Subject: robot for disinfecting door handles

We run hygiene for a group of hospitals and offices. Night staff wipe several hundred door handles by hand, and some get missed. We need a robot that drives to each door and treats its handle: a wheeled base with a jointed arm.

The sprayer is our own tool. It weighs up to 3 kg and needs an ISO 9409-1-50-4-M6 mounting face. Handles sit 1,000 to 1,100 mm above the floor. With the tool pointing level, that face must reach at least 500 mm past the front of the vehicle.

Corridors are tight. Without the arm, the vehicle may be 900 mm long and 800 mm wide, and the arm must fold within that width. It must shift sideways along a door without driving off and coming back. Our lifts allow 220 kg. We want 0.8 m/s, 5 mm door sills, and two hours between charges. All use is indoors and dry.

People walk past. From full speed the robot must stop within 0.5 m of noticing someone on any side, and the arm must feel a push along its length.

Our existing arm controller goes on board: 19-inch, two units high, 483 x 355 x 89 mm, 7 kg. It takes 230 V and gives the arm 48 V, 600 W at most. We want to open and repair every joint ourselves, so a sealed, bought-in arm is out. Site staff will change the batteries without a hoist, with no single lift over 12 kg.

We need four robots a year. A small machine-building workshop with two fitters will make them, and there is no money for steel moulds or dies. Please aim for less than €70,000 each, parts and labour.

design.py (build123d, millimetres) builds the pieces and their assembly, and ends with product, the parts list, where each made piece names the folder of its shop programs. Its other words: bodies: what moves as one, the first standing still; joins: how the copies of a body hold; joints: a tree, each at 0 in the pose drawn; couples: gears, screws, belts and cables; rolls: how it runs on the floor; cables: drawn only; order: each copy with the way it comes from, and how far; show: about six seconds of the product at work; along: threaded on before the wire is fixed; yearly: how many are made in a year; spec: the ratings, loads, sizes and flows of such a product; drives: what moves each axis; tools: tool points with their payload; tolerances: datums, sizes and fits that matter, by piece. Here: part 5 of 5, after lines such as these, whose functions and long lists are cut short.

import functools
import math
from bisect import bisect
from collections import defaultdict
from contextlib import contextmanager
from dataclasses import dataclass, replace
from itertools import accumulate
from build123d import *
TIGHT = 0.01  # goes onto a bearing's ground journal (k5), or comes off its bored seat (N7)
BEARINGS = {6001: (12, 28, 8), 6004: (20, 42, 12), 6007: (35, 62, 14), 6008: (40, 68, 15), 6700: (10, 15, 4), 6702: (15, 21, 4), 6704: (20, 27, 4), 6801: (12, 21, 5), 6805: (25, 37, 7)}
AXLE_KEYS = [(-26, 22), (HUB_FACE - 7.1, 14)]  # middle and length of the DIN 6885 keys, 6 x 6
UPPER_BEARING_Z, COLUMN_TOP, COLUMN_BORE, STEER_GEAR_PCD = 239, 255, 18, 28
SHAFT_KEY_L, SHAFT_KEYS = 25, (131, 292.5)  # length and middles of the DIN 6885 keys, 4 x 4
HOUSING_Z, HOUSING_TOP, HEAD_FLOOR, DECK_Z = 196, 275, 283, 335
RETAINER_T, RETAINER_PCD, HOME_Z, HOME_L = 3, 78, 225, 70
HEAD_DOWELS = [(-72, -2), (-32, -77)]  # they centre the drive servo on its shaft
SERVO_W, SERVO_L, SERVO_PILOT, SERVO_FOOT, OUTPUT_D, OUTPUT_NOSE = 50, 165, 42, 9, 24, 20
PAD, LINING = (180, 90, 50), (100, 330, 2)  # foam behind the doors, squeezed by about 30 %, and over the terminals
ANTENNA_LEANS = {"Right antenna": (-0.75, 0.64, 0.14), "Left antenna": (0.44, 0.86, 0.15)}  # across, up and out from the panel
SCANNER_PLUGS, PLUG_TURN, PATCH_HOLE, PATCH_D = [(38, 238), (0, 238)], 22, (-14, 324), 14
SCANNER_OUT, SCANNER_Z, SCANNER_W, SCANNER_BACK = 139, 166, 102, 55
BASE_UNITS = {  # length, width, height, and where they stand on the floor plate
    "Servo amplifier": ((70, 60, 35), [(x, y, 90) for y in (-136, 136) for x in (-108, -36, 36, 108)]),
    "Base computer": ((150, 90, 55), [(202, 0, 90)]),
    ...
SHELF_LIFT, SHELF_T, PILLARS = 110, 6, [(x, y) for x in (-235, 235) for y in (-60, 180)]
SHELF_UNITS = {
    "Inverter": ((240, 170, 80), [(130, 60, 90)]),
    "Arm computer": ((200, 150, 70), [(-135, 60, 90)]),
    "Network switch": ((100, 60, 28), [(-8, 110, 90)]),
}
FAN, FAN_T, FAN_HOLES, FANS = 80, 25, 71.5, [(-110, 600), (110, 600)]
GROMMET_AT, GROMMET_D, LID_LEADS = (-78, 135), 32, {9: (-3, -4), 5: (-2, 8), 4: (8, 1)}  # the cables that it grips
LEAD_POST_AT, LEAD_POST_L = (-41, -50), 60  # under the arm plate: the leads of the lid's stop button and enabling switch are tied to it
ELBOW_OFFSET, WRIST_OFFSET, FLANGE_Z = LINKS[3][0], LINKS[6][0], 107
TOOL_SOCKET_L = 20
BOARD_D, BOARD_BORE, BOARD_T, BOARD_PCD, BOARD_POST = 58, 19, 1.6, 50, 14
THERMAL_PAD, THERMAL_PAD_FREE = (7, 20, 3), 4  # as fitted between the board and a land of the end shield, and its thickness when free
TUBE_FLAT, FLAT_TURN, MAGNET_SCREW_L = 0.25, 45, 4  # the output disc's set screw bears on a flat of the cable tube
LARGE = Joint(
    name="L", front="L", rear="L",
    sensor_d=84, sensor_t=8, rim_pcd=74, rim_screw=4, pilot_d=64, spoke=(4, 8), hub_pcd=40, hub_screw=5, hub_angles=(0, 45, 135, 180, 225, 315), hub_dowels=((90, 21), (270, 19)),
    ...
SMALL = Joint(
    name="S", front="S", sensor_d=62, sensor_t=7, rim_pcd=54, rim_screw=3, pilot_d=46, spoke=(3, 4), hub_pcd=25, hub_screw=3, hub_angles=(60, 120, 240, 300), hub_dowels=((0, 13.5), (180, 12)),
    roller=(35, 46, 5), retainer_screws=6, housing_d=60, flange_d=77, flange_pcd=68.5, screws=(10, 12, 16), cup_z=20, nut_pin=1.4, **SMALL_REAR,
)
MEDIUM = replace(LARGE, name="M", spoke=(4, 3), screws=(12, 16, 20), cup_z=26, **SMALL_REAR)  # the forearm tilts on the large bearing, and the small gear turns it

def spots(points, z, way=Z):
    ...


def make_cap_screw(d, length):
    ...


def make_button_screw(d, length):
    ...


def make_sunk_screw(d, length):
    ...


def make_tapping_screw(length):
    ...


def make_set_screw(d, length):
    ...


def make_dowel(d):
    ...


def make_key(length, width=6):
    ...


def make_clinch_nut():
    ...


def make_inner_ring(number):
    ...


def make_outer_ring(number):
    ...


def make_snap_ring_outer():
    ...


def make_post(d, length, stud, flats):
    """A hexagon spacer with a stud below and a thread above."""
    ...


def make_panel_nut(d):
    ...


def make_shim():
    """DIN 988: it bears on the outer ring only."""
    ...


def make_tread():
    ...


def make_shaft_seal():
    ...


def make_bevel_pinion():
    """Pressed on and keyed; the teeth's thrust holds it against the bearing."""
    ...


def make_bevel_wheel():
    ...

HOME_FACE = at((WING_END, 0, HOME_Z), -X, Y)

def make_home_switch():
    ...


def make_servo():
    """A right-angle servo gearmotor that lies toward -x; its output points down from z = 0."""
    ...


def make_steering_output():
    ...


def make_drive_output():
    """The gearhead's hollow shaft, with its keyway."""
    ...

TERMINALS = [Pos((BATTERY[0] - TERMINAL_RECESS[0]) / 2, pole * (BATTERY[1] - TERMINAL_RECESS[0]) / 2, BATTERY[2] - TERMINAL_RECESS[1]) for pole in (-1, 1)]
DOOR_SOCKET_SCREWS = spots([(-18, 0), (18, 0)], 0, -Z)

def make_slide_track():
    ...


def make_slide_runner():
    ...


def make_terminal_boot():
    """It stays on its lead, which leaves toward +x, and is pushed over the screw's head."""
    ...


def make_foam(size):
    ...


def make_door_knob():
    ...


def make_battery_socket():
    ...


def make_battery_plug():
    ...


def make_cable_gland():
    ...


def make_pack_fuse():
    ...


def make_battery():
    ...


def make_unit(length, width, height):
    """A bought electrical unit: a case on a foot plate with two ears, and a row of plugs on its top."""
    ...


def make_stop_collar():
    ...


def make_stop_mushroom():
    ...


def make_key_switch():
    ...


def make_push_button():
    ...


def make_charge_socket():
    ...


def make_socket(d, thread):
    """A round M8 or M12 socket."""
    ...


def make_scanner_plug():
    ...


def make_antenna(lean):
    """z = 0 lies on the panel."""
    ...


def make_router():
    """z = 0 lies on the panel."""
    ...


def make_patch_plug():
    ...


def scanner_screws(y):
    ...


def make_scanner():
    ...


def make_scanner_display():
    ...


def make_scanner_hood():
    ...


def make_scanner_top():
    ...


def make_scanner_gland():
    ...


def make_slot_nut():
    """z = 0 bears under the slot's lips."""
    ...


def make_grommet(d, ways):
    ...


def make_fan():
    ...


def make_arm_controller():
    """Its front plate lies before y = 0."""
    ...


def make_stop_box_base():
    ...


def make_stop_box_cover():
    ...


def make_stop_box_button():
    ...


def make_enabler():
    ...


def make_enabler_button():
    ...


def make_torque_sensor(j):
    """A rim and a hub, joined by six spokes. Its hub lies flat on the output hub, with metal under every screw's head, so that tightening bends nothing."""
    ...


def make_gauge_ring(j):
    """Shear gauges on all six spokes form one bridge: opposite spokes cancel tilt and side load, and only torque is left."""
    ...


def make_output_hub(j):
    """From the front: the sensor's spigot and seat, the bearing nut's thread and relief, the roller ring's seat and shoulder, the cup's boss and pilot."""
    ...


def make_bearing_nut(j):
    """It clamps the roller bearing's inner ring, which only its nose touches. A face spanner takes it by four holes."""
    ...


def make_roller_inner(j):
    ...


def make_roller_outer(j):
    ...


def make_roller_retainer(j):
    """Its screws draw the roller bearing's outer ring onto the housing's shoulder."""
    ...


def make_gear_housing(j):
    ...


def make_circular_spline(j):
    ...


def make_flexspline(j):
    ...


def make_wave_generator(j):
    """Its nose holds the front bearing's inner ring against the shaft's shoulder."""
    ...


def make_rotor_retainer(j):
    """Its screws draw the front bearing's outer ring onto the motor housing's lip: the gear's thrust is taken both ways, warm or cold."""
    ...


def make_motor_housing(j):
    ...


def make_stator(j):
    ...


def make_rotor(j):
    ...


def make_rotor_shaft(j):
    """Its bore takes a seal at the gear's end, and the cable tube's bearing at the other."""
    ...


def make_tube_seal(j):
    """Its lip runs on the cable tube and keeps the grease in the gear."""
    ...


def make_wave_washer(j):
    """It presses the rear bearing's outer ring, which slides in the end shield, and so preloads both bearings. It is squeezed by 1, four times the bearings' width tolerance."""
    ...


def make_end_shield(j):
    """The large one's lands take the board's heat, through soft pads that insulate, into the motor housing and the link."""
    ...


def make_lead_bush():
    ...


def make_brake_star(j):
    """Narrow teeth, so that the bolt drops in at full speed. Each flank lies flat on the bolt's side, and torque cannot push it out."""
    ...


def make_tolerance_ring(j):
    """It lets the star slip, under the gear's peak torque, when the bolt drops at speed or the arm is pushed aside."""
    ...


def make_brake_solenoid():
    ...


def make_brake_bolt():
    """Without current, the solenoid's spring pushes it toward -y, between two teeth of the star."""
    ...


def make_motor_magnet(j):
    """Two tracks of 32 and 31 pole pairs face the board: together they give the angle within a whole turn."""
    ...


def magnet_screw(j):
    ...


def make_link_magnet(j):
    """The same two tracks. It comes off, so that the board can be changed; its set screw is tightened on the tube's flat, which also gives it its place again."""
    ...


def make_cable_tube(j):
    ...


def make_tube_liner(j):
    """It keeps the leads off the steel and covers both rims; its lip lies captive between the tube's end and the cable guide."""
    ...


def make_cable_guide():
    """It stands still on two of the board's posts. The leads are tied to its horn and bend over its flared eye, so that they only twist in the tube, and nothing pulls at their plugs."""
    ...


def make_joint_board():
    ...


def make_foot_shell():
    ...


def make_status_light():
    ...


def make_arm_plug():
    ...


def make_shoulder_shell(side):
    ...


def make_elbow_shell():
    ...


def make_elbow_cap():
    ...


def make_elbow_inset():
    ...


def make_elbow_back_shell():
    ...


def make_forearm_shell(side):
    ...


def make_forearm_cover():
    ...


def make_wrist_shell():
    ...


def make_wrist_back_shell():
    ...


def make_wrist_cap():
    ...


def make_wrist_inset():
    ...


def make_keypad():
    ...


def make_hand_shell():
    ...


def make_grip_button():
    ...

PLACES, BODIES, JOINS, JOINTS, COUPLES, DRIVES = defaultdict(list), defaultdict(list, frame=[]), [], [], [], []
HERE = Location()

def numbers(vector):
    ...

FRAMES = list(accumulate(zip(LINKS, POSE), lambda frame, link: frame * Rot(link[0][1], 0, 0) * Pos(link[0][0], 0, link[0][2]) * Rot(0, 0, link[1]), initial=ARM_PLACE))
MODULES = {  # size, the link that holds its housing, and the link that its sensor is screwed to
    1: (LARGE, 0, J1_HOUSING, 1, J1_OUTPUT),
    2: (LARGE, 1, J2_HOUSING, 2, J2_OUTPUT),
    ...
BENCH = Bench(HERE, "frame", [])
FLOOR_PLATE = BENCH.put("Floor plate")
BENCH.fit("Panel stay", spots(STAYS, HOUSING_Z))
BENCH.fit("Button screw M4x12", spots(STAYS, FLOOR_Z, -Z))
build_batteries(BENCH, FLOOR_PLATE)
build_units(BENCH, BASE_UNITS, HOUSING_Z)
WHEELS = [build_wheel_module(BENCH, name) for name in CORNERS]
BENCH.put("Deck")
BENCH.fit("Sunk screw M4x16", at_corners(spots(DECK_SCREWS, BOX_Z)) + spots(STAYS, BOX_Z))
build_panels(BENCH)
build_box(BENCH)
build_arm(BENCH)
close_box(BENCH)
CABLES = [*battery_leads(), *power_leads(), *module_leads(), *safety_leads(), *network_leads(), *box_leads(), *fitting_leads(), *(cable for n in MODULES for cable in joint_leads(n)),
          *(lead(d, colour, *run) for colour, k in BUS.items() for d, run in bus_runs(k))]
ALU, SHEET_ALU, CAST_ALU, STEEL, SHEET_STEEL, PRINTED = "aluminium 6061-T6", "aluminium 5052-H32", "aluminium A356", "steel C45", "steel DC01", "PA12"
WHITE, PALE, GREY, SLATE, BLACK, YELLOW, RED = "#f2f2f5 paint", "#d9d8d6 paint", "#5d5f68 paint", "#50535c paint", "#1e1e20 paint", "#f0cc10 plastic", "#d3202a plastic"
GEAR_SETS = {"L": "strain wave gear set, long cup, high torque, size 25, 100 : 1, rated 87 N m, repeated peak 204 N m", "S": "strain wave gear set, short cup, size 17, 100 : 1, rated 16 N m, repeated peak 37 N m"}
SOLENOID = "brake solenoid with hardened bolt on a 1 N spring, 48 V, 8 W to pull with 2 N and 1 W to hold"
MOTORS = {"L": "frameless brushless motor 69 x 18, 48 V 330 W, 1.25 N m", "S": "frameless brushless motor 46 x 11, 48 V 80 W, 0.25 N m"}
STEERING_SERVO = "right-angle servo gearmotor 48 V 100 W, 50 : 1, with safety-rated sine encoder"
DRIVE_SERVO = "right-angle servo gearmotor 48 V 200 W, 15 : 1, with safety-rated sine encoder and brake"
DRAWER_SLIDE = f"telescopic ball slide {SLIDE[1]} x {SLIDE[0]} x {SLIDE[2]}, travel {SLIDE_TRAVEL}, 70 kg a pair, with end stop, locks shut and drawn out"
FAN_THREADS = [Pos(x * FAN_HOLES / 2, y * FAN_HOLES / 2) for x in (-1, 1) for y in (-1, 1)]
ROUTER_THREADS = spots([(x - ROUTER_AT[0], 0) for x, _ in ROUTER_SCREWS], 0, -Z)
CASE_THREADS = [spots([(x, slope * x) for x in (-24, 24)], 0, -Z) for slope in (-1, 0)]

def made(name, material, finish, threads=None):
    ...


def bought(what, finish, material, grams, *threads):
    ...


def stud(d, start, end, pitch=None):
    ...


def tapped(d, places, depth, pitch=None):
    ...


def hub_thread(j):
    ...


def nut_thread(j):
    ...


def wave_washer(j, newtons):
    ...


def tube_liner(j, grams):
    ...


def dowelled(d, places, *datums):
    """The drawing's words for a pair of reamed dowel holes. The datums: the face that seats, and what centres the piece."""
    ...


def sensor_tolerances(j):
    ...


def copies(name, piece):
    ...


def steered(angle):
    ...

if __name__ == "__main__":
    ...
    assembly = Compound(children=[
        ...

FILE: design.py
        *copies("Torque sensor L", make_torque_sensor(LARGE)),  # Torque sensor L
        *copies("Output hub L", make_output_hub(LARGE)),  # Output hub L
        *copies("Bearing nut L", make_bearing_nut(LARGE)),  # Bearing nut L
        *copies("Gear housing L", make_gear_housing(LARGE)),  # Gear housing L

        *copies("Roller retainer L", make_roller_retainer(LARGE)),  # Roller retainer L
        *copies("Motor housing L", make_motor_housing(LARGE)),  # Motor housing L
        *copies("Rotor retainer L", make_rotor_retainer(LARGE)),  # Rotor retainer L
        *copies("End shield L", make_end_shield(LARGE)),  # End shield L
        *copies("Rotor shaft L", make_rotor_shaft(LARGE)),  # Rotor shaft L
        *copies("Brake star L", make_brake_star(LARGE)),  # Brake star L
        *copies("Cable tube L", make_cable_tube(LARGE)),  # Cable tube L
        *copies("Torque sensor S", make_torque_sensor(SMALL)),  # Torque sensor S
        *copies("Output hub S", make_output_hub(SMALL)),  # Output hub S
        *copies("Bearing nut S", make_bearing_nut(SMALL)),  # Bearing nut S
        *copies("Gear housing S", make_gear_housing(SMALL)),  # Gear housing S
        *copies("Roller retainer S", make_roller_retainer(SMALL)),  # Roller retainer S
        *copies("Motor housing S", make_motor_housing(SMALL)),  # Motor housing S
        *copies("Rotor retainer S", make_rotor_retainer(SMALL)),  # Rotor retainer S
        *copies("End shield S", make_end_shield(SMALL)),  # End shield S
        *copies("Rotor shaft S", make_rotor_shaft(SMALL)),  # Rotor shaft S
        *copies("Brake star S", make_brake_star(SMALL)),  # Brake star S
        *copies("Cable tube S", make_cable_tube(SMALL)),  # Cable tube S
        *copies("Torque sensor M", make_torque_sensor(MEDIUM)),  # Torque sensor M
        *copies("Output hub M", make_output_hub(MEDIUM)),  # Output hub M
        *copies("Gear housing M", make_gear_housing(MEDIUM)),  # Gear housing M
        *copies("Cable tube M", make_cable_tube(MEDIUM)),  # Cable tube M
        *copies("Battery pad", make_foam(PAD)),  # Battery pad
        *copies("Battery lining", make_foam(LINING)),  # Battery lining
        *copies("Joint board", make_joint_board()),  # Joint board
        *copies("Cable guide", make_cable_guide()),  # Cable guide
        *copies("Foot shell", make_foot_shell()),  # Foot shell
        *copies("Elbow shell", make_elbow_shell()),  # Elbow shell
        *copies("Elbow back shell", make_elbow_back_shell()),  # Elbow back shell
        *copies("Elbow inset", make_elbow_inset()),  # Elbow inset
        *copies("Wrist shell", make_wrist_shell()),  # Wrist shell
        *copies("Wrist back shell", make_wrist_back_shell()),  # Wrist back shell
        *copies("Wrist inset", make_wrist_inset()),  # Wrist inset
        *copies("Hand shell", make_hand_shell()),  # Hand shell
        *copies("Shoulder shell A", make_shoulder_shell(1)),  # Shoulder shell A
        *copies("Shoulder shell B", make_shoulder_shell(-1)),  # Shoulder shell B
        *copies("Forearm shell A", make_forearm_shell(1)),  # Forearm shell A
        *copies("Forearm shell B", make_forearm_shell(-1)),  # Forearm shell B
        *copies("Elbow cap", make_elbow_cap()),  # Elbow cap
        *copies("Wrist cap", make_wrist_cap()),  # Wrist cap
        *copies("Forearm cover", make_forearm_cover()),  # Forearm cover
        *copies("Circular spline L", make_circular_spline(LARGE)),  # Circular spline L
        *copies("Flexspline L", make_flexspline(LARGE)),  # Flexspline L
        *copies("Wave generator L", make_wave_generator(LARGE)),  # Wave generator L
        *copies("Stator L", make_stator(LARGE)),  # Stator L
        *copies("Rotor L", make_rotor(LARGE)),  # Rotor L
        *copies("Roller ring L inner", make_roller_inner(LARGE)),  # Roller ring L inner
        *copies("Roller ring L outer", make_roller_outer(LARGE)),  # Roller ring L outer
        *copies("Gauge ring L", make_gauge_ring(LARGE)),  # Gauge ring L
        *copies("Motor magnet L", make_motor_magnet(LARGE)),  # Motor magnet L
        *copies("Link magnet L", make_link_magnet(LARGE)),  # Link magnet L
        *copies("Tolerance ring L", make_tolerance_ring(LARGE)),  # Tolerance ring L
        *copies("Tube seal L", make_tube_seal(LARGE)),  # Tube seal L
        *copies("Tube liner L", make_tube_liner(LARGE)),  # Tube liner L
        *copies("Wave washer L", make_wave_washer(LARGE)),  # Wave washer L
        *copies("Circular spline S", make_circular_spline(SMALL)),  # Circular spline S
        *copies("Flexspline S", make_flexspline(SMALL)),  # Flexspline S
        *copies("Wave generator S", make_wave_generator(SMALL)),  # Wave generator S
        *copies("Stator S", make_stator(SMALL)),  # Stator S
        *copies("Rotor S", make_rotor(SMALL)),  # Rotor S
        *copies("Roller ring S inner", make_roller_inner(SMALL)),  # Roller ring S inner
        *copies("Roller ring S outer", make_roller_outer(SMALL)),  # Roller ring S outer
        *copies("Gauge ring S", make_gauge_ring(SMALL)),  # Gauge ring S
        *copies("Motor magnet S", make_motor_magnet(SMALL)),  # Motor magnet S
        *copies("Link magnet S", make_link_magnet(SMALL)),  # Link magnet S
        *copies("Tolerance ring S", make_tolerance_ring(SMALL)),  # Tolerance ring S
        *copies("Tube seal S", make_tube_seal(SMALL)),  # Tube seal S
        *copies("Tube liner S", make_tube_liner(SMALL)),  # Tube liner S
        *copies("Tube liner M", make_tube_liner(MEDIUM)),  # Tube liner M
        *copies("Wave washer S", make_wave_washer(SMALL)),  # Wave washer S
        *copies("Brake solenoid", make_brake_solenoid()),  # Brake solenoid
        *copies("Brake bolt", make_brake_bolt()),  # Brake bolt
        *copies("Lead bush", make_lead_bush()),  # Lead bush
        *copies("Thermal pad", make_foam(THERMAL_PAD)),  # Thermal pad
        *copies("Board post", make_post(3, BOARD_POST, 3.5, 5)),  # Board post
        *copies("Pillar", make_post(6, SHELF_LIFT, 10, 10)),  # Pillar
        *copies("Lead post", make_post(4, LEAD_POST_L, 8, 7)),  # Lead post
        *copies("Keypad", make_keypad()),  # Keypad
        *copies("Grip button", make_grip_button()),  # Grip button
        *copies("Status light", make_status_light()),  # Status light
        *copies("Tool socket", make_socket(8, TOOL_SOCKET_L)),  # Tool socket
        *copies("Foot socket M12", make_socket(12, 8)),  # Foot socket M12
        *copies("Foot socket M8", make_socket(8, 8)),  # Foot socket M8
        *copies("Arm socket", make_charge_socket()),  # Arm socket
        *copies("Arm plug", make_arm_plug()),  # Arm plug
        *copies("Tread", make_tread()),  # Tread
        *copies("Shaft seal", make_shaft_seal()),  # Shaft seal
        *copies("Bevel pinion", make_bevel_pinion()),  # Bevel pinion
        *copies("Bevel wheel", make_bevel_wheel()),  # Bevel wheel
        *copies("Gear key", make_key(AXLE_KEYS[0][1])),  # Gear key
        *copies("Hub key", make_key(AXLE_KEYS[1][1])),  # Hub key
        *copies("Shaft key", make_key(SHAFT_KEY_L, 4)),  # Shaft key
        *copies("Shim", make_shim()),  # Shim
        *copies("Steering servo", make_servo()),  # Steering servo
        *copies("Steering output", make_steering_output()),  # Steering output
        *copies("Drive servo", make_servo()),  # Drive servo
        *copies("Drive output", make_drive_output()),  # Drive output
        *copies("Home switch", make_home_switch()),  # Home switch
        *copies("Bearing 6001 inner", make_inner_ring(6001)),  # Bearing 6001 inner
        *copies("Bearing 6001 outer", make_outer_ring(6001)),  # Bearing 6001 outer
        *copies("Bearing 6004 inner", make_inner_ring(6004)),  # Bearing 6004 inner
        *copies("Bearing 6004 outer", make_outer_ring(6004)),  # Bearing 6004 outer
        *copies("Bearing 6801 inner", make_inner_ring(6801)),  # Bearing 6801 inner
        *copies("Bearing 6801 outer", make_outer_ring(6801)),  # Bearing 6801 outer
        *copies("Bearing 6700 inner", make_inner_ring(6700)),  # Bearing 6700 inner
        *copies("Bearing 6700 outer", make_outer_ring(6700)),  # Bearing 6700 outer
        *copies("Bearing 6702 inner", make_inner_ring(6702)),  # Bearing 6702 inner
        *copies("Bearing 6702 outer", make_outer_ring(6702)),  # Bearing 6702 outer
        *copies("Bearing 6704 inner", make_inner_ring(6704)),  # Bearing 6704 inner
        *copies("Bearing 6704 outer", make_outer_ring(6704)),  # Bearing 6704 outer
        *copies("Bearing 6805 inner", make_inner_ring(6805)),  # Bearing 6805 inner
        *copies("Bearing 6805 outer", make_outer_ring(6805)),  # Bearing 6805 outer
        *copies("Bearing 6007 inner", make_inner_ring(6007)),  # Bearing 6007 inner
        *copies("Bearing 6007 outer", make_snap_ring_outer()),  # Bearing 6007 outer
        *copies("Bearing 6008 inner", make_inner_ring(6008)),  # Bearing 6008 inner
        *copies("Bearing 6008 outer", make_outer_ring(6008)),  # Bearing 6008 outer
        *copies("Battery", make_battery()),  # Battery
        *copies("Pack fuse", make_pack_fuse()),  # Pack fuse
        *copies("Terminal boot", make_terminal_boot()),  # Terminal boot
        *copies("Battery socket", make_battery_socket()),  # Battery socket
        *copies("Battery plug", make_battery_plug()),  # Battery plug
        *copies("Cable gland", make_cable_gland()),  # Cable gland
        *copies("Door knob", make_door_knob()),  # Door knob
        *copies("Slide track", make_slide_track()),  # Slide track
        *copies("Slide runner", make_slide_runner()),  # Slide runner
        *copies("Servo amplifier", make_unit(*BASE_UNITS["Servo amplifier"][0])),  # Servo amplifier
        *copies("Base computer", make_unit(*BASE_UNITS["Base computer"][0])),  # Base computer
        *copies("Converter", make_unit(*BASE_UNITS["Converter"][0])),  # Converter
        *copies("Safety relay", make_unit(*BASE_UNITS["Safety relay"][0])),  # Safety relay
        *copies("Speed monitor", make_unit(*BASE_UNITS["Speed monitor"][0])),  # Speed monitor
        *copies("Contactor", make_unit(*BASE_UNITS["Contactor"][0])),  # Contactor
        *copies("Fuse block", make_unit(*BASE_UNITS["Fuse block"][0])),  # Fuse block
        *copies("Precharge", make_unit(*BASE_UNITS["Precharge"][0])),  # Precharge
        *copies("Brake chopper", make_unit(*BASE_UNITS["Brake chopper"][0])),  # Brake chopper
        *copies("Inverter", make_unit(*SHELF_UNITS["Inverter"][0])),  # Inverter
        *copies("Arm computer", make_unit(*SHELF_UNITS["Arm computer"][0])),  # Arm computer
        *copies("Network switch", make_unit(*SHELF_UNITS["Network switch"][0])),  # Network switch
        *copies("Arm controller", make_arm_controller()),  # Arm controller
        *copies("Fan", make_fan()),  # Fan
        *copies("Slot nut", make_slot_nut()),  # Slot nut
        *copies("Grommet", make_grommet(GROMMET_D, LID_LEADS)),  # Grommet
        *copies("Patch grommet", make_grommet(PATCH_D, {PATCH_D - 1.5: (0, 0)})),  # Patch grommet
        *copies("Stop collar", make_stop_collar()),  # Stop collar
        *copies("Stop mushroom", make_stop_mushroom()),  # Stop mushroom
        *copies("Stop box base", make_stop_box_base()),  # Stop box base
        *copies("Stop box cover", make_stop_box_cover()),  # Stop box cover
        *copies("Stop box button", make_stop_box_button()),  # Stop box button
        *copies("Enabler", make_enabler()),  # Enabler
        *copies("Enabler button", make_enabler_button()),  # Enabler button
        *copies("Key switch", make_key_switch()),  # Key switch
        *copies("Mode selector", make_key_switch()),  # Mode selector
        *copies("Reset button", make_push_button()),  # Reset button
        *copies("Release button", make_push_button()),  # Release button
        *copies("Charge socket", make_charge_socket()),  # Charge socket
        *copies("Socket M12", make_socket(12, 12)),  # Socket M12
        *copies("Scanner plug", make_scanner_plug()),  # Scanner plug
        *copies("Panel nut M8", make_panel_nut(8)),  # Panel nut M8
        *copies("Panel nut M12", make_panel_nut(12)),  # Panel nut M12
        *copies("Panel nut M22", make_panel_nut(22)),  # Panel nut M22
        *copies("Router", make_router()),  # Router
        *copies("Patch plug", make_patch_plug()),  # Patch plug
        *copies("Left antenna", make_antenna(ANTENNA_LEANS["Left antenna"])),  # Left antenna
        *copies("Right antenna", make_antenna(ANTENNA_LEANS["Right antenna"])),  # Right antenna
        *copies("Scanner", make_scanner()),  # Scanner
        *copies("Scanner display", make_scanner_display()),  # Scanner display
        *copies("Scanner hood", make_scanner_hood()),  # Scanner hood
        *copies("Scanner top", make_scanner_top()),  # Scanner top
        *copies("Scanner gland", make_scanner_gland()),  # Scanner gland
        *copies("Clinch nut", make_clinch_nut()),  # Clinch nut
        *copies("Dowel 3", make_dowel(3)),  # Dowel 3
        *copies("Dowel 4", make_dowel(4)),  # Dowel 4
        *copies("Dowel 5", make_dowel(5)),  # Dowel 5
        *copies("Dowel 6", make_dowel(6)),  # Dowel 6
        *copies("Set screw", make_set_screw(4, 6)),  # Set screw
        *copies("Magnet screw", make_set_screw(2, MAGNET_SCREW_L)),  # Magnet screw
        *copies("Shell screw", make_tapping_screw(9.5)),  # Shell screw
        *copies("Button screw M3x4", make_button_screw(3, 4)),  # Button screw M3x4
        *copies("Button screw M3x6", make_button_screw(3, 6)),  # Button screw M3x6
        *copies("Button screw M3x8", make_button_screw(3, 8)),  # Button screw M3x8
        *copies("Button screw M3x16", make_button_screw(3, 16)),  # Button screw M3x16
        *copies("Button screw M4x12", make_button_screw(4, 12)),  # Button screw M4x12
        *copies("Button screw M5x10", make_button_screw(5, 10)),  # Button screw M5x10
        *copies("Button screw M5x12", make_button_screw(5, 12)),  # Button screw M5x12
        *copies("Button screw M5x8", make_button_screw(5, 8)),  # Button screw M5x8
        *copies("Button screw M6x8", make_button_screw(6, 8)),  # Button screw M6x8
        *copies("Button screw M6x10", make_button_screw(6, 10)),  # Button screw M6x10
        *copies("Screw M2x5", make_cap_screw(2, 5)),  # Screw M2x5
        *copies("Screw M3x10", make_cap_screw(3, 10)),  # Screw M3x10
        *copies("Screw M3x12", make_cap_screw(3, 12)),  # Screw M3x12
        *copies("Screw M3x16", make_cap_screw(3, 16)),  # Screw M3x16
        *copies("Screw M3x45", make_cap_screw(3, 45)),  # Screw M3x45
        *copies("Screw M3x60", make_cap_screw(3, 60)),  # Screw M3x60
        *copies("Screw M4x12", make_cap_screw(4, 12)),  # Screw M4x12
        *copies("Screw M4x16", make_cap_screw(4, 16)),  # Screw M4x16
        *copies("Screw M4x20", make_cap_screw(4, 20)),  # Screw M4x20
        *copies("Screw M4x25", make_cap_screw(4, 25)),  # Screw M4x25
        *copies("Screw M4x8", make_cap_screw(4, 8)),  # Screw M4x8
        *copies("Screw M5x12", make_cap_screw(5, 12)),  # Screw M5x12
        *copies("Screw M5x16", make_cap_screw(5, 16)),  # Screw M5x16
        *copies("Screw M6x12", make_cap_screw(6, 12)),  # Screw M6x12
        *copies("Screw M6x16", make_cap_screw(6, 16)),  # Screw M6x16
        *copies("Screw M6x25", make_cap_screw(6, 25)),  # Screw M6x25
        *copies("Sunk screw M2x6", make_sunk_screw(2, 6)),  # Sunk screw M2x6
        *copies("Sunk screw M3x10", make_sunk_screw(3, 10)),  # Sunk screw M3x10
        *copies("Sunk screw M4x12", make_sunk_screw(4, 12)),  # Sunk screw M4x12
        *copies("Sunk screw M4x16", make_sunk_screw(4, 16)),  # Sunk screw M4x16
        *copies("Sunk screw M5x20", make_sunk_screw(5, 20)),  # Sunk screw M5x20
        *copies("Sunk screw M6x16", make_sunk_screw(6, 16)),  # Sunk screw M6x16
        *copies("Sunk screw M6x20", make_sunk_screw(6, 20)),  # Sunk screw M6x20
        *copies("Sunk screw M8x30", make_sunk_screw(8, 30)),  # Sunk screw M8x30
    ])

product = {
    "name": "Disinfection robot",
    "yearly": 4,
    "pieces": {
        "Floor plate": made("Floor plate", SHEET_ALU, "aluminium"),
        "Deck": made("Deck", SHEET_ALU, "aluminium"),
        "Module housing": made("Module housing", ALU, PALE, tapped(8, [HOME_FACE * Pos(0, 0, -44)], 10, 1)),
        "Module head": made("Module head", ALU, PALE),
        "Bearing retainer": made("Bearing retainer", SHEET_ALU, "aluminium"),
        "Swivel housing": made("Swivel housing", ALU, "aluminium"),
        "Swivel lid": made("Swivel lid", ALU, "aluminium"),
        "Axle": made("Axle", STEEL, "steel"),
        "Steering column": made("Steering column", STEEL, "steel"),
        "Drive shaft": made("Drive shaft", STEEL, "steel"),
        "Wheel hub": made("Wheel hub", STEEL, "steel"),
        "Wheel disc": made("Wheel disc", ALU, "aluminium"),
        "Steering gear": made("Steering gear", STEEL, "steel"),
        "Steering pinion": made("Steering pinion", STEEL, "steel"),
        "Battery tray": made("Battery tray", SHEET_STEEL, BLACK),
        "Battery rail": made("Battery rail", ALU, "aluminium"),
        "Battery divider": made("Battery divider", "PP", "black plastic"),
        "Battery door": made("Battery door", SHEET_STEEL, BLACK),
        "Socket door": made("Socket door", SHEET_STEEL, BLACK),
        "Panel stay": made("Panel stay", ALU, "aluminium"),
        "Side panel": made("Side panel", SHEET_ALU, PALE),
        "Front panel": made("Front panel", SHEET_ALU, PALE),
        "Rear panel": made("Rear panel", SHEET_ALU, PALE),
        "Round cover": made("Round cover", SHEET_ALU, PALE),
        "Scanner bracket": made("Scanner bracket", ALU, "aluminium"),
        "Box floor": made("Box floor", ALU, "aluminium"),
        "Box post": made("Box post", "aluminium 6063-T6", "aluminium"),
        "Rack bracket": made("Rack bracket", "mild steel S235", "zinc steel"),
        "Shelf": made("Shelf", SHEET_ALU, "aluminium"),
        "Arm plate": made("Arm plate", ALU, "aluminium"),
        "Box side": made("Box side", SHEET_ALU, GREY),
        "Box front": made("Box front", SHEET_ALU, GREY),
        "Box rear": made("Box rear", SHEET_ALU, GREY),
        "Box lid": made("Box lid", SHEET_ALU, GREY),
        "Foot plate": made("Foot plate", ALU, WHITE),
        "Foot column": made("Foot column", ALU, "aluminium"),
        "Link 1 body": made("Link 1 body", CAST_ALU, "aluminium"),
        "Link 2 body": made("Link 2 body", CAST_ALU, "aluminium"),
        "Link 3 body": made("Link 3 body", CAST_ALU, "aluminium"),
        "Link 4 body": made("Link 4 body", CAST_ALU, "aluminium"),
        "Link 5 body": made("Link 5 body", CAST_ALU, "aluminium"),
        "Link 6 body": made("Link 6 body", ALU, "aluminium"),
        "Wrist ring": made("Wrist ring", ALU, "aluminium"),
        "Tool flange": made("Tool flange", ALU, "aluminium"),
        "Torque sensor L": made("Torque sensor L", "aluminium 7075-T6", "aluminium"),
        "Output hub L": made("Output hub L", STEEL, "steel", hub_thread(LARGE)),
        "Bearing nut L": made("Bearing nut L", STEEL, "blackened steel", nut_thread(LARGE)),
        "Gear housing L": made("Gear housing L", ALU, "aluminium"),
        "Roller retainer L": made("Roller retainer L", STEEL, "blackened steel"),
        "Motor housing L": made("Motor housing L", ALU, "aluminium"),
        "Rotor retainer L": made("Rotor retainer L", STEEL, "blackened steel"),
        "End shield L": made("End shield L", ALU, "aluminium"),
        "Rotor shaft L": made("Rotor shaft L", STEEL, "steel"),
        "Brake star L": made("Brake star L", STEEL, "steel"),
        "Cable tube L": made("Cable tube L", STEEL, "steel"),
        "Torque sensor S": made("Torque sensor S", "aluminium 7075-T6", "aluminium"),
        "Output hub S": made("Output hub S", STEEL, "steel", hub_thread(SMALL)),
        "Bearing nut S": made("Bearing nut S", STEEL, "blackened steel", nut_thread(SMALL)),
        "Gear housing S": made("Gear housing S", ALU, "aluminium"),
        "Roller retainer S": made("Roller retainer S", STEEL, "blackened steel"),
        "Motor housing S": made("Motor housing S", ALU, "aluminium"),
        "Rotor retainer S": made("Rotor retainer S", STEEL, "blackened steel"),
        "End shield S": made("End shield S", ALU, "aluminium"),
        "Rotor shaft S": made("Rotor shaft S", STEEL, "steel"),
        "Brake star S": made("Brake star S", STEEL, "steel"),
        "Cable tube S": made("Cable tube S", STEEL, "steel"),
        "Torque sensor M": made("Torque sensor M", "aluminium 7075-T6", "aluminium"),
        "Output hub M": made("Output hub M", STEEL, "steel", hub_thread(MEDIUM)),
        "Gear housing M": made("Gear housing M", ALU, "aluminium"),
        "Cable tube M": made("Cable tube M", STEEL, "steel"),
        "Battery pad": made("Battery pad", "foam", "dark grey foam"),
        "Battery lining": made("Battery lining", "foam", "dark grey foam"),
        "Joint board": made("Joint board", "FR4", "green plastic"),
        "Cable guide": made("Cable guide", PRINTED, "light grey plastic"),
        "Foot shell": made("Foot shell", PRINTED, WHITE),
        "Elbow shell": made("Elbow shell", PRINTED, WHITE),
        "Elbow back shell": made("Elbow back shell", PRINTED, WHITE),
        "Elbow inset": made("Elbow inset", PRINTED, WHITE),
        "Wrist shell": made("Wrist shell", PRINTED, WHITE),
        "Wrist back shell": made("Wrist back shell", PRINTED, WHITE),
        "Wrist inset": made("Wrist inset", PRINTED, WHITE),
        "Hand shell": made("Hand shell", PRINTED, WHITE),
        "Shoulder shell A": made("Shoulder shell A", PRINTED, WHITE),
        "Shoulder shell B": made("Shoulder shell B", PRINTED, WHITE),
        "Forearm shell A": made("Forearm shell A", PRINTED, WHITE),
        "Forearm shell B": made("Forearm shell B", PRINTED, WHITE),
        "Elbow cap": made("Elbow cap", PRINTED, SLATE),
        "Wrist cap": made("Wrist cap", PRINTED, SLATE),
        "Forearm cover": made("Forearm cover", PRINTED, SLATE),
        "Circular spline L": bought(GEAR_SETS["L"], "steel", "steel", 200),
        "Flexspline L": bought(GEAR_SETS["L"], "steel", "steel", 70),
        "Wave generator L": bought(GEAR_SETS["L"], "steel", "steel", 150),
        "Stator L": bought(MOTORS["L"], "copper", "steel", 270),
        "Rotor L": bought(MOTORS["L"], "blackened steel", "steel", 85),
        "Roller ring L inner": bought("crossed roller bearing 50 x 66 x 8, sealed", "steel", "steel", 38),
        "Roller ring L outer": bought("crossed roller bearing 50 x 66 x 8, sealed", "steel", "steel", 44),
        "Gauge ring L": bought("foil strain gauge ring, full bridge, 62 across", "#c8842a plastic", "PET", 1),
        "Motor magnet L": bought("absolute two-track nonius magnet disc, 32 and 31 pole pairs, 34.5 across, bore 24", "blackened steel", "steel", 12),
        "Link magnet L": bought("absolute two-track nonius magnet disc, 32 and 31 pole pairs, 34.5 across, on a hub, bore 15", "blackened steel", "steel", 18, tapped(2, [magnet_screw(LARGE)], 4)),
        "Tolerance ring L": bought("tolerance ring 24 x 25 x 4, slips at 1.3 N m", "steel", "stainless spring steel 301", 0.5),
        "Tube seal L": bought("rotary shaft seal 15 x 21 x 3", "black rubber", "rubber NBR", 0.6),
        "Tube liner L": tube_liner(LARGE, 6.5),
        "Wave washer L": wave_washer(LARGE, 40),
        "Circular spline S": bought(GEAR_SETS["S"], "steel", "steel", 45),
        "Flexspline S": bought(GEAR_SETS["S"], "steel", "steel", 15),
        "Wave generator S": bought(GEAR_SETS["S"], "steel", "steel", 32),
        "Stator S": bought(MOTORS["S"], "copper", "steel", 90),
        "Rotor S": bought(MOTORS["S"], "blackened steel", "steel", 30),
        "Roller ring S inner": bought("crossed roller bearing 35 x 46 x 5, sealed", "steel", "steel", 11),
        "Roller ring S outer": bought("crossed roller bearing 35 x 46 x 5, sealed", "steel", "steel", 13),
        "Gauge ring S": bought("foil strain gauge ring, full bridge, 44 across", "#c8842a plastic", "PET", 1),
        "Motor magnet S": bought("absolute two-track nonius magnet disc, 32 and 31 pole pairs, 34.5 across, bore 19", "blackened steel", "steel", 12),
        "Link magnet S": bought("absolute two-track nonius magnet disc, 32 and 31 pole pairs, 34.5 across, on a hub, bore 10", "blackened steel", "steel", 18, tapped(2, [magnet_screw(SMALL)], 4)),
        "Tolerance ring S": bought("tolerance ring 19 x 20 x 4, slips at 0.25 N m", "steel", "stainless spring steel 301", 0.5),
        "Tube seal S": bought("rotary shaft seal 10 x 14 x 3", "black rubber", "rubber NBR", 0.6),
        "Tube liner S": tube_liner(SMALL, 2),
        "Tube liner M": tube_liner(MEDIUM, 2),
        "Wave washer S": wave_washer(SMALL, 25),
        "Brake solenoid": bought(SOLENOID, "steel", "steel", 9),
        "Brake bolt": bought(SOLENOID, "steel", "steel", 1),
        "Lead bush": bought("cable grommet 5.5", "black rubber", "rubber", 0.1),
        "Thermal pad": bought("thermal pad {1} x {0} x {3}, 3 W/m K, soft and insulating, one side adhesive, squeezed to {2}".format(*THERMAL_PAD, THERMAL_PAD_FREE), "light grey rubber", "silicone", 1.6),
        "Board post": bought("hexagon spacer M3 x 14, male and female", "brass", "brass", 2, stud(3, 0, -3.5), tapped(3, [Pos(0, 0, BOARD_POST)], 7.5)),
        "Pillar": bought("hexagon spacer M6 x 110, male and female", "zinc steel", "steel", 72, stud(6, 0, -10), tapped(6, [Pos(0, 0, SHELF_LIFT)], 15)),
        "Lead post": bought("hexagon spacer M4 x 60, male and female", "zinc steel", "steel", 20, stud(4, 0, -8), tapped(4, [Pos(0, 0, LEAD_POST_L)], 10)),
        "Keypad": bought("membrane keypad 70 across with bus node and three button inputs, 48 V 1 W", "#26272b plastic", "PC", 18),
        "Grip button": bought("sealed membrane push button 24 x 11", "black plastic", "PC", 1),
        "Status light": bought("LED light strip 54 x 6, 24 V 0.5 W", "#e6e9f2 plastic", "PC", 1),
        "Tool socket": bought("M8 panel socket, 6 pins, long thread", "steel", "brass", 9, stud(8, 0, -TOOL_SOCKET_L, 1)),
        "Foot socket M12": bought("M12 panel socket, short thread", "black plastic", "brass", 12, stud(12, 0, -8, 1)),
        "Foot socket M8": bought("M8 panel socket, short thread", "black plastic", "brass", 6, stud(8, 0, -8, 1)),
        "Arm socket": bought("round panel socket 48 V 16 A with bus contacts", "steel", "brass", 45, stud(22, 0, -12, 1), stud(24, 3, 9, 1)),
        "Arm plug": bought("angled cable plug 48 V 16 A with bus contacts", "black plastic", "PA6", 60, tapped(24, [Pos(0, 0, 9)], 6, 1)),
        "Tread": bought("polyurethane tyre 180 x 30, bore 158, for bonding", "#b9742e plastic", "TPU", 210),
        "Shaft seal": bought("rotary shaft seal 30 x 37 x 4", "black rubber", "rubber NBR", 3),
        "Bevel pinion": bought("hardened bevel gear pair, module 2, 15 : 30", "steel", "steel", 85),
        "Bevel wheel": bought("hardened bevel gear pair, module 2, 15 : 30", "steel", "steel", 310),
        "Gear key": bought("parallel key DIN 6885 6 x 6 x 22", "steel", "steel", 6),
        "Hub key": bought("parallel key DIN 6885 6 x 6 x 14", "steel", "steel", 4),
        "Shaft key": bought("parallel key DIN 6885 4 x 4 x 25", "steel", "steel", 3),
        "Shim": bought("shim ring DIN 988 30 x 42 x 0.5", "steel", "steel", 2.6),
        "Steering servo": bought(STEERING_SERVO, "black plastic", "aluminium", 1700),
        "Steering output": bought(STEERING_SERVO, "steel", "steel", 110),
        "Drive servo": bought(DRIVE_SERVO, "black plastic", "aluminium", 2100),
        "Drive output": bought(DRIVE_SERVO, "steel", "steel", 70),
        "Home switch": bought("inductive proximity switch M8 x 70, 24 V", "steel", "brass", 20, stud(8, HOME_L, 0, 1)),
        "Bearing 6001 inner": {"bought": "BEARING 6001"},
        "Bearing 6001 outer": {"bought": "BEARING 6001"},
        "Bearing 6004 inner": {"bought": "BEARING 6004"},
        "Bearing 6004 outer": {"bought": "BEARING 6004"},
        "Bearing 6801 inner": {"bought": "BEARING 6801"},
        "Bearing 6801 outer": {"bought": "BEARING 6801"},
        "Bearing 6700 inner": bought("ball bearing 6700-2RS, 10 x 15 x 4", "steel", "steel", 0.7),
        "Bearing 6700 outer": bought("ball bearing 6700-2RS, 10 x 15 x 4", "steel", "steel", 1.2),
        "Bearing 6702 inner": bought("ball bearing 6702-2RS, 15 x 21 x 4", "steel", "steel", 1.3),
        "Bearing 6702 outer": bought("ball bearing 6702-2RS, 15 x 21 x 4", "steel", "steel", 2.3),
        "Bearing 6704 inner": bought("ball bearing 6704-2RS, 20 x 27 x 4", "steel", "steel", 2),
        "Bearing 6704 outer": bought("ball bearing 6704-2RS, 20 x 27 x 4", "steel", "steel", 4),
        "Bearing 6805 inner": bought("ball bearing 6805-2RS, 25 x 37 x 7", "steel", "steel", 8),
        "Bearing 6805 outer": bought("ball bearing 6805-2RS, 25 x 37 x 7", "steel", "steel", 14),
        "Bearing 6007 inner": bought("ball bearing 6007-2RS with snap ring, 35 x 62 x 14", "steel", "steel", 55),
        "Bearing 6007 outer": bought("ball bearing 6007-2RS with snap ring, 35 x 62 x 14", "steel", "steel", 100),
        "Bearing 6008 inner": bought("ball bearing 6008-2RS, 40 x 68 x 15", "steel", "steel", 70),
        "Bearing 6008 outer": bought("ball bearing 6008-2RS, 40 x 68 x 15", "steel", "steel", 120),
        "Battery": bought("sealed lead battery 12 V 28 Ah, 165 x 125 x 175", "#1e1e20 plastic", "ABS", 9400, tapped(5, TERMINALS, 10)),
        "Pack fuse": bought("battery terminal fuse 80 V 40 A in an insulating cover", "black plastic", "PA6", 15, stud(5, 0, -8)),
        "Terminal boot": bought("insulating terminal boot for an M5 lug", "black rubber", "rubber EPDM", 2),
        "Battery socket": bought("two-pole plug and socket with locking lever, 48 V 40 A", "#8d97a3 paint", "zinc", 80, tapped(4, DOOR_SOCKET_SCREWS, 9)),
        "Battery plug": bought("two-pole plug and socket with locking lever, 48 V 40 A", "#a9b1bb paint", "zinc", 70),
        "Cable gland": bought("cable gland M16 x 1.5", "light grey plastic", "PA6", 7, stud(16, 0, -8, 1.5)),
        "Door knob": bought("pull knob 24 with M6 stud", "black plastic", "PA6", 8, stud(6, 0, -6)),
        "Slide track": bought(DRAWER_SLIDE, "blackened steel", "steel", 450),
        "Slide runner": bought(DRAWER_SLIDE, "blackened steel", "steel", 400),
        "Servo amplifier": bought("servo amplifier 48 V (72 V at most) 12 A, 24 A peak, CAN, with 24 V logic supply, safe torque off, brake output and encoder loop-through", "dark grey paint", "aluminium", 250),
        "Base computer": bought("fanless computer 24 V 30 W with CAN and Ethernet", "dark grey paint", "aluminium", 1100),
        "Converter": bought("DC converter 48 V (36 to 75) to 24 V 10 A", "dark grey paint", "aluminium", 450),
        "Safety relay": bought("configurable safety controller 24 V, twelve two-channel inputs, twelve safe outputs with delay, CAN and a port for a speed monitor", "dark grey paint", "aluminium", 450),
        "Speed monitor": bought("safe speed, direction and position monitor 24 V for eight sine encoders, for the safety controller", "dark grey paint", "aluminium", 400),
        "Contactor": bought("DC contactor 48 V 100 A with mirror contact, coil 24 V", "dark grey paint", "aluminium", 300),
        "Fuse block": bought("distribution block 48 V 63 A with minus bar, one fuse of 25 A and two of 10 A", "dark grey paint", "aluminium", 220),
        "Precharge": bought("precharge relay 48 V with 10 ohm resistor, coil 24 V", "dark grey paint", "aluminium", 120),
        "Brake chopper": bought("brake chopper 62 V with resistor and thermal cut-out, 1 kW for a second", "dark grey paint", "aluminium", 280),
        "Inverter": bought("sine inverter 48 V (42 to 66) to 230 V 1000 W with soft start, remote switch, fuse and residual current breaker", "dark grey paint", "aluminium", 4300),
        "Arm computer": bought("fanless real-time computer 24 V 45 W", "dark grey paint", "aluminium", 2400),
        "Network switch": bought("Ethernet switch 24 V 3 W", "dark grey paint", "aluminium", 250),
        "Arm controller": bought("19-inch arm controller 230 V 600 W with two-channel stop and enabling inputs, output 48 V limited to 12.5 A and fused", "black paint", "steel", 7000),
        "Fan": bought("fan 80 x 25, 24 V 2 W", "black plastic", "PBT", 85, tapped(4, FAN_THREADS, FAN_T)),
        "Slot nut": bought("slot nut M5, slot 8", "zinc steel", "steel", 12, tapped(5, [Pos(0, 0, 2)], 7)),
        "Grommet": bought("cable grommet 32 with strain relief for three cables", "black rubber", "rubber", 3),
        "Patch grommet": bought("cable grommet 14", "black rubber", "rubber", 1),
        "Stop collar": bought("emergency stop button 22 mm, two contacts", YELLOW, "PA6", 35, stud(22, 0, -12, 1)),
        "Stop mushroom": bought("emergency stop button 22 mm, two contacts", RED, "PA6", 15),
        "Stop box base": bought("emergency stop button in its case, two contacts", "black plastic", "PC", 110, tapped(4, CASE_THREADS[0], 10)),
        "Stop box cover": bought("emergency stop button in its case, two contacts", YELLOW, "PC", 70),
        "Stop box button": bought("emergency stop button in its case, two contacts", RED, "PC", 35),
        "Enabler": bought("enabling switch in its case", "light grey plastic", "PC", 170, tapped(4, CASE_THREADS[1], 10)),
        "Enabler button": bought("enabling switch in its case", "black plastic", "PC", 30),
        "Key switch": bought("key switch 22 mm, 48 V", "steel", "PA6", 60, stud(22, 0, -12, 1)),
        "Mode selector": bought("key switch 22 mm, two positions, two contacts, 24 V", "steel", "PA6", 60, stud(22, 0, -12, 1)),
        "Reset button": bought("push button 22 mm, one contact, 24 V", "#2a62c9 plastic", "PA6", 30, stud(22, 0, -12, 1)),
        "Release button": bought("push button 22 mm, two contacts, 24 V", YELLOW, "PA6", 30, stud(22, 0, -12, 1)),
        "Charge socket": bought("charging socket 60 V 10 A with two pilot contacts", "black plastic", "PA6", 30, stud(22, 0, -12, 1)),
        "Socket M12": bought("M12 panel socket", "steel", "brass", 14, stud(12, 0, -12, 1), stud(12, 3, 9, 1)),
        "Scanner plug": bought("M12 angled plug", "#2fae7e plastic", "PA6", 14, tapped(12, [Pos(0, 0, 9)], 5, 1)),
        "Panel nut M8": bought("panel nut M8 x 1", "steel", "brass", 2, tapped(8, [HERE], 4, 1)),
        "Panel nut M12": bought("panel nut M12 x 1", "steel", "brass", 3, tapped(12, [HERE], 4, 1)),
        "Panel nut M22": bought("panel nut M22 x 1", "steel", "brass", 6, tapped(22, [HERE], 4, 1)),
        "Router": bought("wireless router 24 V 5 W", "#4a4d52 paint", "aluminium", 280, tapped(4, ROUTER_THREADS, 8)),
        "Patch plug": bought("RJ45 plug with boot", "#e2662c plastic", "PC", 3),
        "Left antenna": bought("rod antenna with knuckle", "black plastic", "ABS", 28, stud(8, 0, -10, 1)),
        "Right antenna": bought("rod antenna with knuckle", "black plastic", "ABS", 28, stud(8, 0, -10, 1)),
        "Scanner": bought("safety laser scanner 270 degrees, 24 V 8 W", YELLOW, "aluminium", 850, tapped(5, scanner_screws(SCANNER_W / 2), 9)),
        "Scanner display": bought("safety laser scanner 270 degrees, 24 V 8 W", "light grey plastic", "PC", 5),
        "Scanner hood": bought("safety laser scanner 270 degrees, 24 V 8 W", "black plastic", "PC", 145),
        "Scanner top": bought("safety laser scanner 270 degrees, 24 V 8 W", "#222222 paint", "aluminium", 200),
        "Scanner gland": bought("safety laser scanner 270 degrees, 24 V 8 W", "chrome", "brass", 12),
        "Clinch nut": {"bought": "CLINCH M6"},
        "Dowel 3": {"bought": "ISO2338 3x10"},
        "Dowel 4": {"bought": "ISO2338 4x12"},
        "Dowel 5": {"bought": "ISO2338 5x14"},
        "Dowel 6": {"bought": "ISO2338 6x24"},
        "Set screw": {"bought": "ISO4026 M4x6"},
        "Magnet screw": {"bought": "ISO4026 M2x4"},
        "Shell screw": {"bought": "TAPPING 2.9x9.5"},
        "Button screw M3x4": {"bought": "ISO7380 M3x4", "finish": "zinc steel"},
        "Button screw M3x6": {"bought": "ISO7380 M3x6"},
        "Button screw M3x8": {"bought": "ISO7380 M3x8"},
        "Button screw M3x16": {"bought": "ISO7380 M3x16"},
        "Button screw M4x12": {"bought": "ISO7380 M4x12", "finish": "zinc steel"},
        "Button screw M5x10": {"bought": "ISO7380 M5x10", "finish": "zinc steel"},
        "Button screw M5x12": {"bought": "ISO7380 M5x12", "finish": "zinc steel"},
        "Button screw M5x8": {"bought": "ISO7380 M5x8", "finish": "zinc steel"},
        "Button screw M6x8": {"bought": "ISO7380 M6x8"},

        "Button screw M6x10": {"bought": "ISO7380 M6x10"},
        "Screw M2x5": {"bought": "ISO4762 M2x5"},
        "Screw M3x10": {"bought": "ISO4762 M3x10"},
        "Screw M3x12": {"bought": "ISO4762 M3x12"},
        "Screw M3x16": {"bought": "ISO4762 M3x16"},
        "Screw M3x45": {"bought": "ISO4762 M3x45"},
        "Screw M3x60": {"bought": "ISO4762 M3x60"},
        "Screw M4x12": {"bought": "ISO4762 M4x12"},
        "Screw M4x16": {"bought": "ISO4762 M4x16"},
        "Screw M4x20": {"bought": "ISO4762 M4x20"},
        "Screw M4x25": {"bought": "ISO4762 M4x25"},
        "Screw M4x8": {"bought": "ISO4762 M4x8"},
        "Screw M5x12": {"bought": "ISO4762 M5x12", "finish": "zinc steel"},
        "Screw M5x16": {"bought": "ISO4762 M5x16"},
        "Screw M6x12": {"bought": "ISO4762 M6x12"},
        "Screw M6x16": {"bought": "ISO4762 M6x16"},
        "Screw M6x25": {"bought": "ISO4762 M6x25"},
        "Sunk screw M2x6": {"bought": "ISO10642 M2x6"},
        "Sunk screw M3x10": {"bought": "ISO10642 M3x10"},
        "Sunk screw M4x12": {"bought": "ISO10642 M4x12", "finish": "zinc steel"},
        "Sunk screw M4x16": {"bought": "ISO10642 M4x16", "finish": "zinc steel"},
        "Sunk screw M5x20": {"bought": "ISO10642 M5x20"},
        "Sunk screw M6x16": {"bought": "ISO10642 M6x16"},
        "Sunk screw M6x20": {"bought": "ISO10642 M6x20"},
        "Sunk screw M8x30": {"bought": "ISO10642 M8x30"},
    },
    "bodies": dict(BODIES),
    "joins": JOINS,
    "joints": JOINTS,
    "couples": COUPLES,
    "drives": DRIVES,
    "tools": [{"on": "Tool flange-1", "at": numbers((FRAMES[7] * Pos(0, 0, FLANGE_Z)).position), "payload_kg": 3}],
    "rolls": {"along": [1, 0, 0], "wheels": WHEELS},
    # 48 V, 58.8 on charge: four batteries in series, with a 40 A fuse in the middle link and one on the plus terminal, through the door's plug (light grey, two thin-wall cores of 4 mm2) to the
    #   fuse block, which has the minus bar. Its 10 A branches (brown, two cores) serve the charging socket and the converter; its 25 A branch (red and black, 6 mm2) serves the inverter.
    #   The key switch enables both.
    # 48 V switched by two contactors in series (red and black, 6 mm2): eight servo amplifiers, and the brake chopper, which takes their braking energy above 62 V. Before the second contactor
    #   closes, the precharge relay fills the amplifiers past it, at 5 A. Each amplifier drives one servo and its brake (orange, 3 x 0.75 and 2 x 0.25 mm2), reads its encoder (green)
    #   and, on a steering axis, the home switch (black); the base computer commands them over CAN (violet).
    # 24 V, 10 A, from the converter (grey, two cores), never cut by a stop: both computers, network switch, fans, router, scanners, safety controller with speed monitor, and the amplifiers'
    #   logic and brakes.
    # Stop circuit (yellow, black on the lid): three stop buttons, both scanners, mode selector, enabling switch, reset button, release button and the charging socket's pilot contacts each have
    #   an input of the safety controller. A stop is of category 1: the amplifiers and the arm controller's stop input ramp all axes down, and 0.3 s later the torque is off and the brakes
    #   are in; a stop button also drops both contactors, and wants the reset. Controllers and encoders keep their supply. The enabling switch counts only in manual mode.
    #   While the charging plug is in, both contactors stay open and the base's torque off.
    # Speed: all eight encoders' signals go on, unchanged, to the speed monitor (green), which gives the safety controller the base's speed and heading. The base computer asks it for a field
    #   (violet): 0.5 m deep ahead up to 0.9 m/s, 0.2 m up to 0.25 m/s, 0.12 m up to 0.05 m/s at a door. A speed or heading that the field doesn't cover is a stop.
    # Brakes: the release button, while it is held after a stop, opens the wheels' brakes only. An arm brake opens only under power: each motor first takes its joint's weight and lifts the star's
    #   tooth off the bolt, then the solenoid draws it against its spring alone, one joint after the other. To free the arm after a stop, select manual mode, reset, and lead it by the grip with
    #   its two side buttons held; the motors carry its weight. Without power a joint is pushed through its slip ring, with about 200 N at the wrist, and stays where it is left.
    # 230 V, 4.3 A, from the inverter's fused outlet (black, three cores): the arm controller. Box floor and arm plate have earth leads and screws of their own.
    # Arm 48 V, 12.5 A, fused at 15 A (red and black, 1.5 mm2; beyond J5's board, where 7 A at most flow, 1 mm2 in thin ETFE), which a stop cuts; and the data cable (green, four cores of
    #   0.08 mm2): CAN, the boards' own 48 V, 0.5 A, and the brakes' 48 V, 0.3 A. Both run from the controller through the foot's socket and from board to board; data cable and minus go on
    #   through the keypad to the tool's socket. CAN ends in 120 ohm in the controller and on J7's board. The controller slows the path so that the seven joints together stay within its 600 W.
    #   Each board, with a fuse of its own, drives its motor (blue, three cores of 0.75 mm2: 7 A, 9 A peak) and brake solenoid (thin red), and reads the torque gauges (white) and the two
    #   magnet discs. The controller serves the foot's lights and sockets, the keypad the grip's buttons (white).
    # Each power core ends in one crimped pin, 4 across its sleeve (plus 2, minus 2.4, motor 1.5); the data plug is 5 x 2.8, the gauges' smaller. So every finished lead passes a 6.7 liner,
    #   the data plug first, and wrist, module, disc or board comes off with no lead cut or unpinned.
    # Lugs, cable ties and the small plugs at the leads' ends are left out
    "cables": CABLES,
    "tolerances": {
        "Module housing": dowelled(5, spots(HEAD_DOWELS, HOUSING_TOP - 2), (-60, -40, HOUSING_TOP), ((BEARINGS[6007][1] - TIGHT) / 2, 0, UPPER_BEARING_Z)),
        "Module head": dowelled(5, spots(HEAD_DOWELS, HOUSING_TOP + 2), (-60, -40, HOUSING_TOP), (SERVO_PILOT / 2, 0, HOUSING_TOP + 2)),
        **sensor_tolerances(LARGE), **sensor_tolerances(MEDIUM), **sensor_tolerances(SMALL),
    },
    "order": BENCH.steps,
    "show": [
        {"move": {"roll": -250, "J1": -25, "J2": -20, "J4": -15}, "seconds": 1.5},
        {"move": {"J1": 10, "J2": 12, "J3": 15, "J4": 18, "J6": 25}, "seconds": 1.2},
        {"move": {"J5": 45, "J6": -20, "J7": -170}, "seconds": 1.2},
        {"move": {"J3": -10, "J5": -30, "J7": 60}, "seconds": 1.2},
        {"move": {**{f"J{n}": 0 for n in MODULES}, **steered(90)}, "seconds": 1.2},
        {"move": steered(0), "seconds": 0.7},
        {"move": {"roll": 0}, "seconds": 1},
    ],
    "spec": {
        "grams": 175000,  # an estimate: base 115 kg, box 42 kg, arm 18 kg
        "volts": 48,
        "mates": [["Tool flange-1", "PCD 50"]],
    },
}
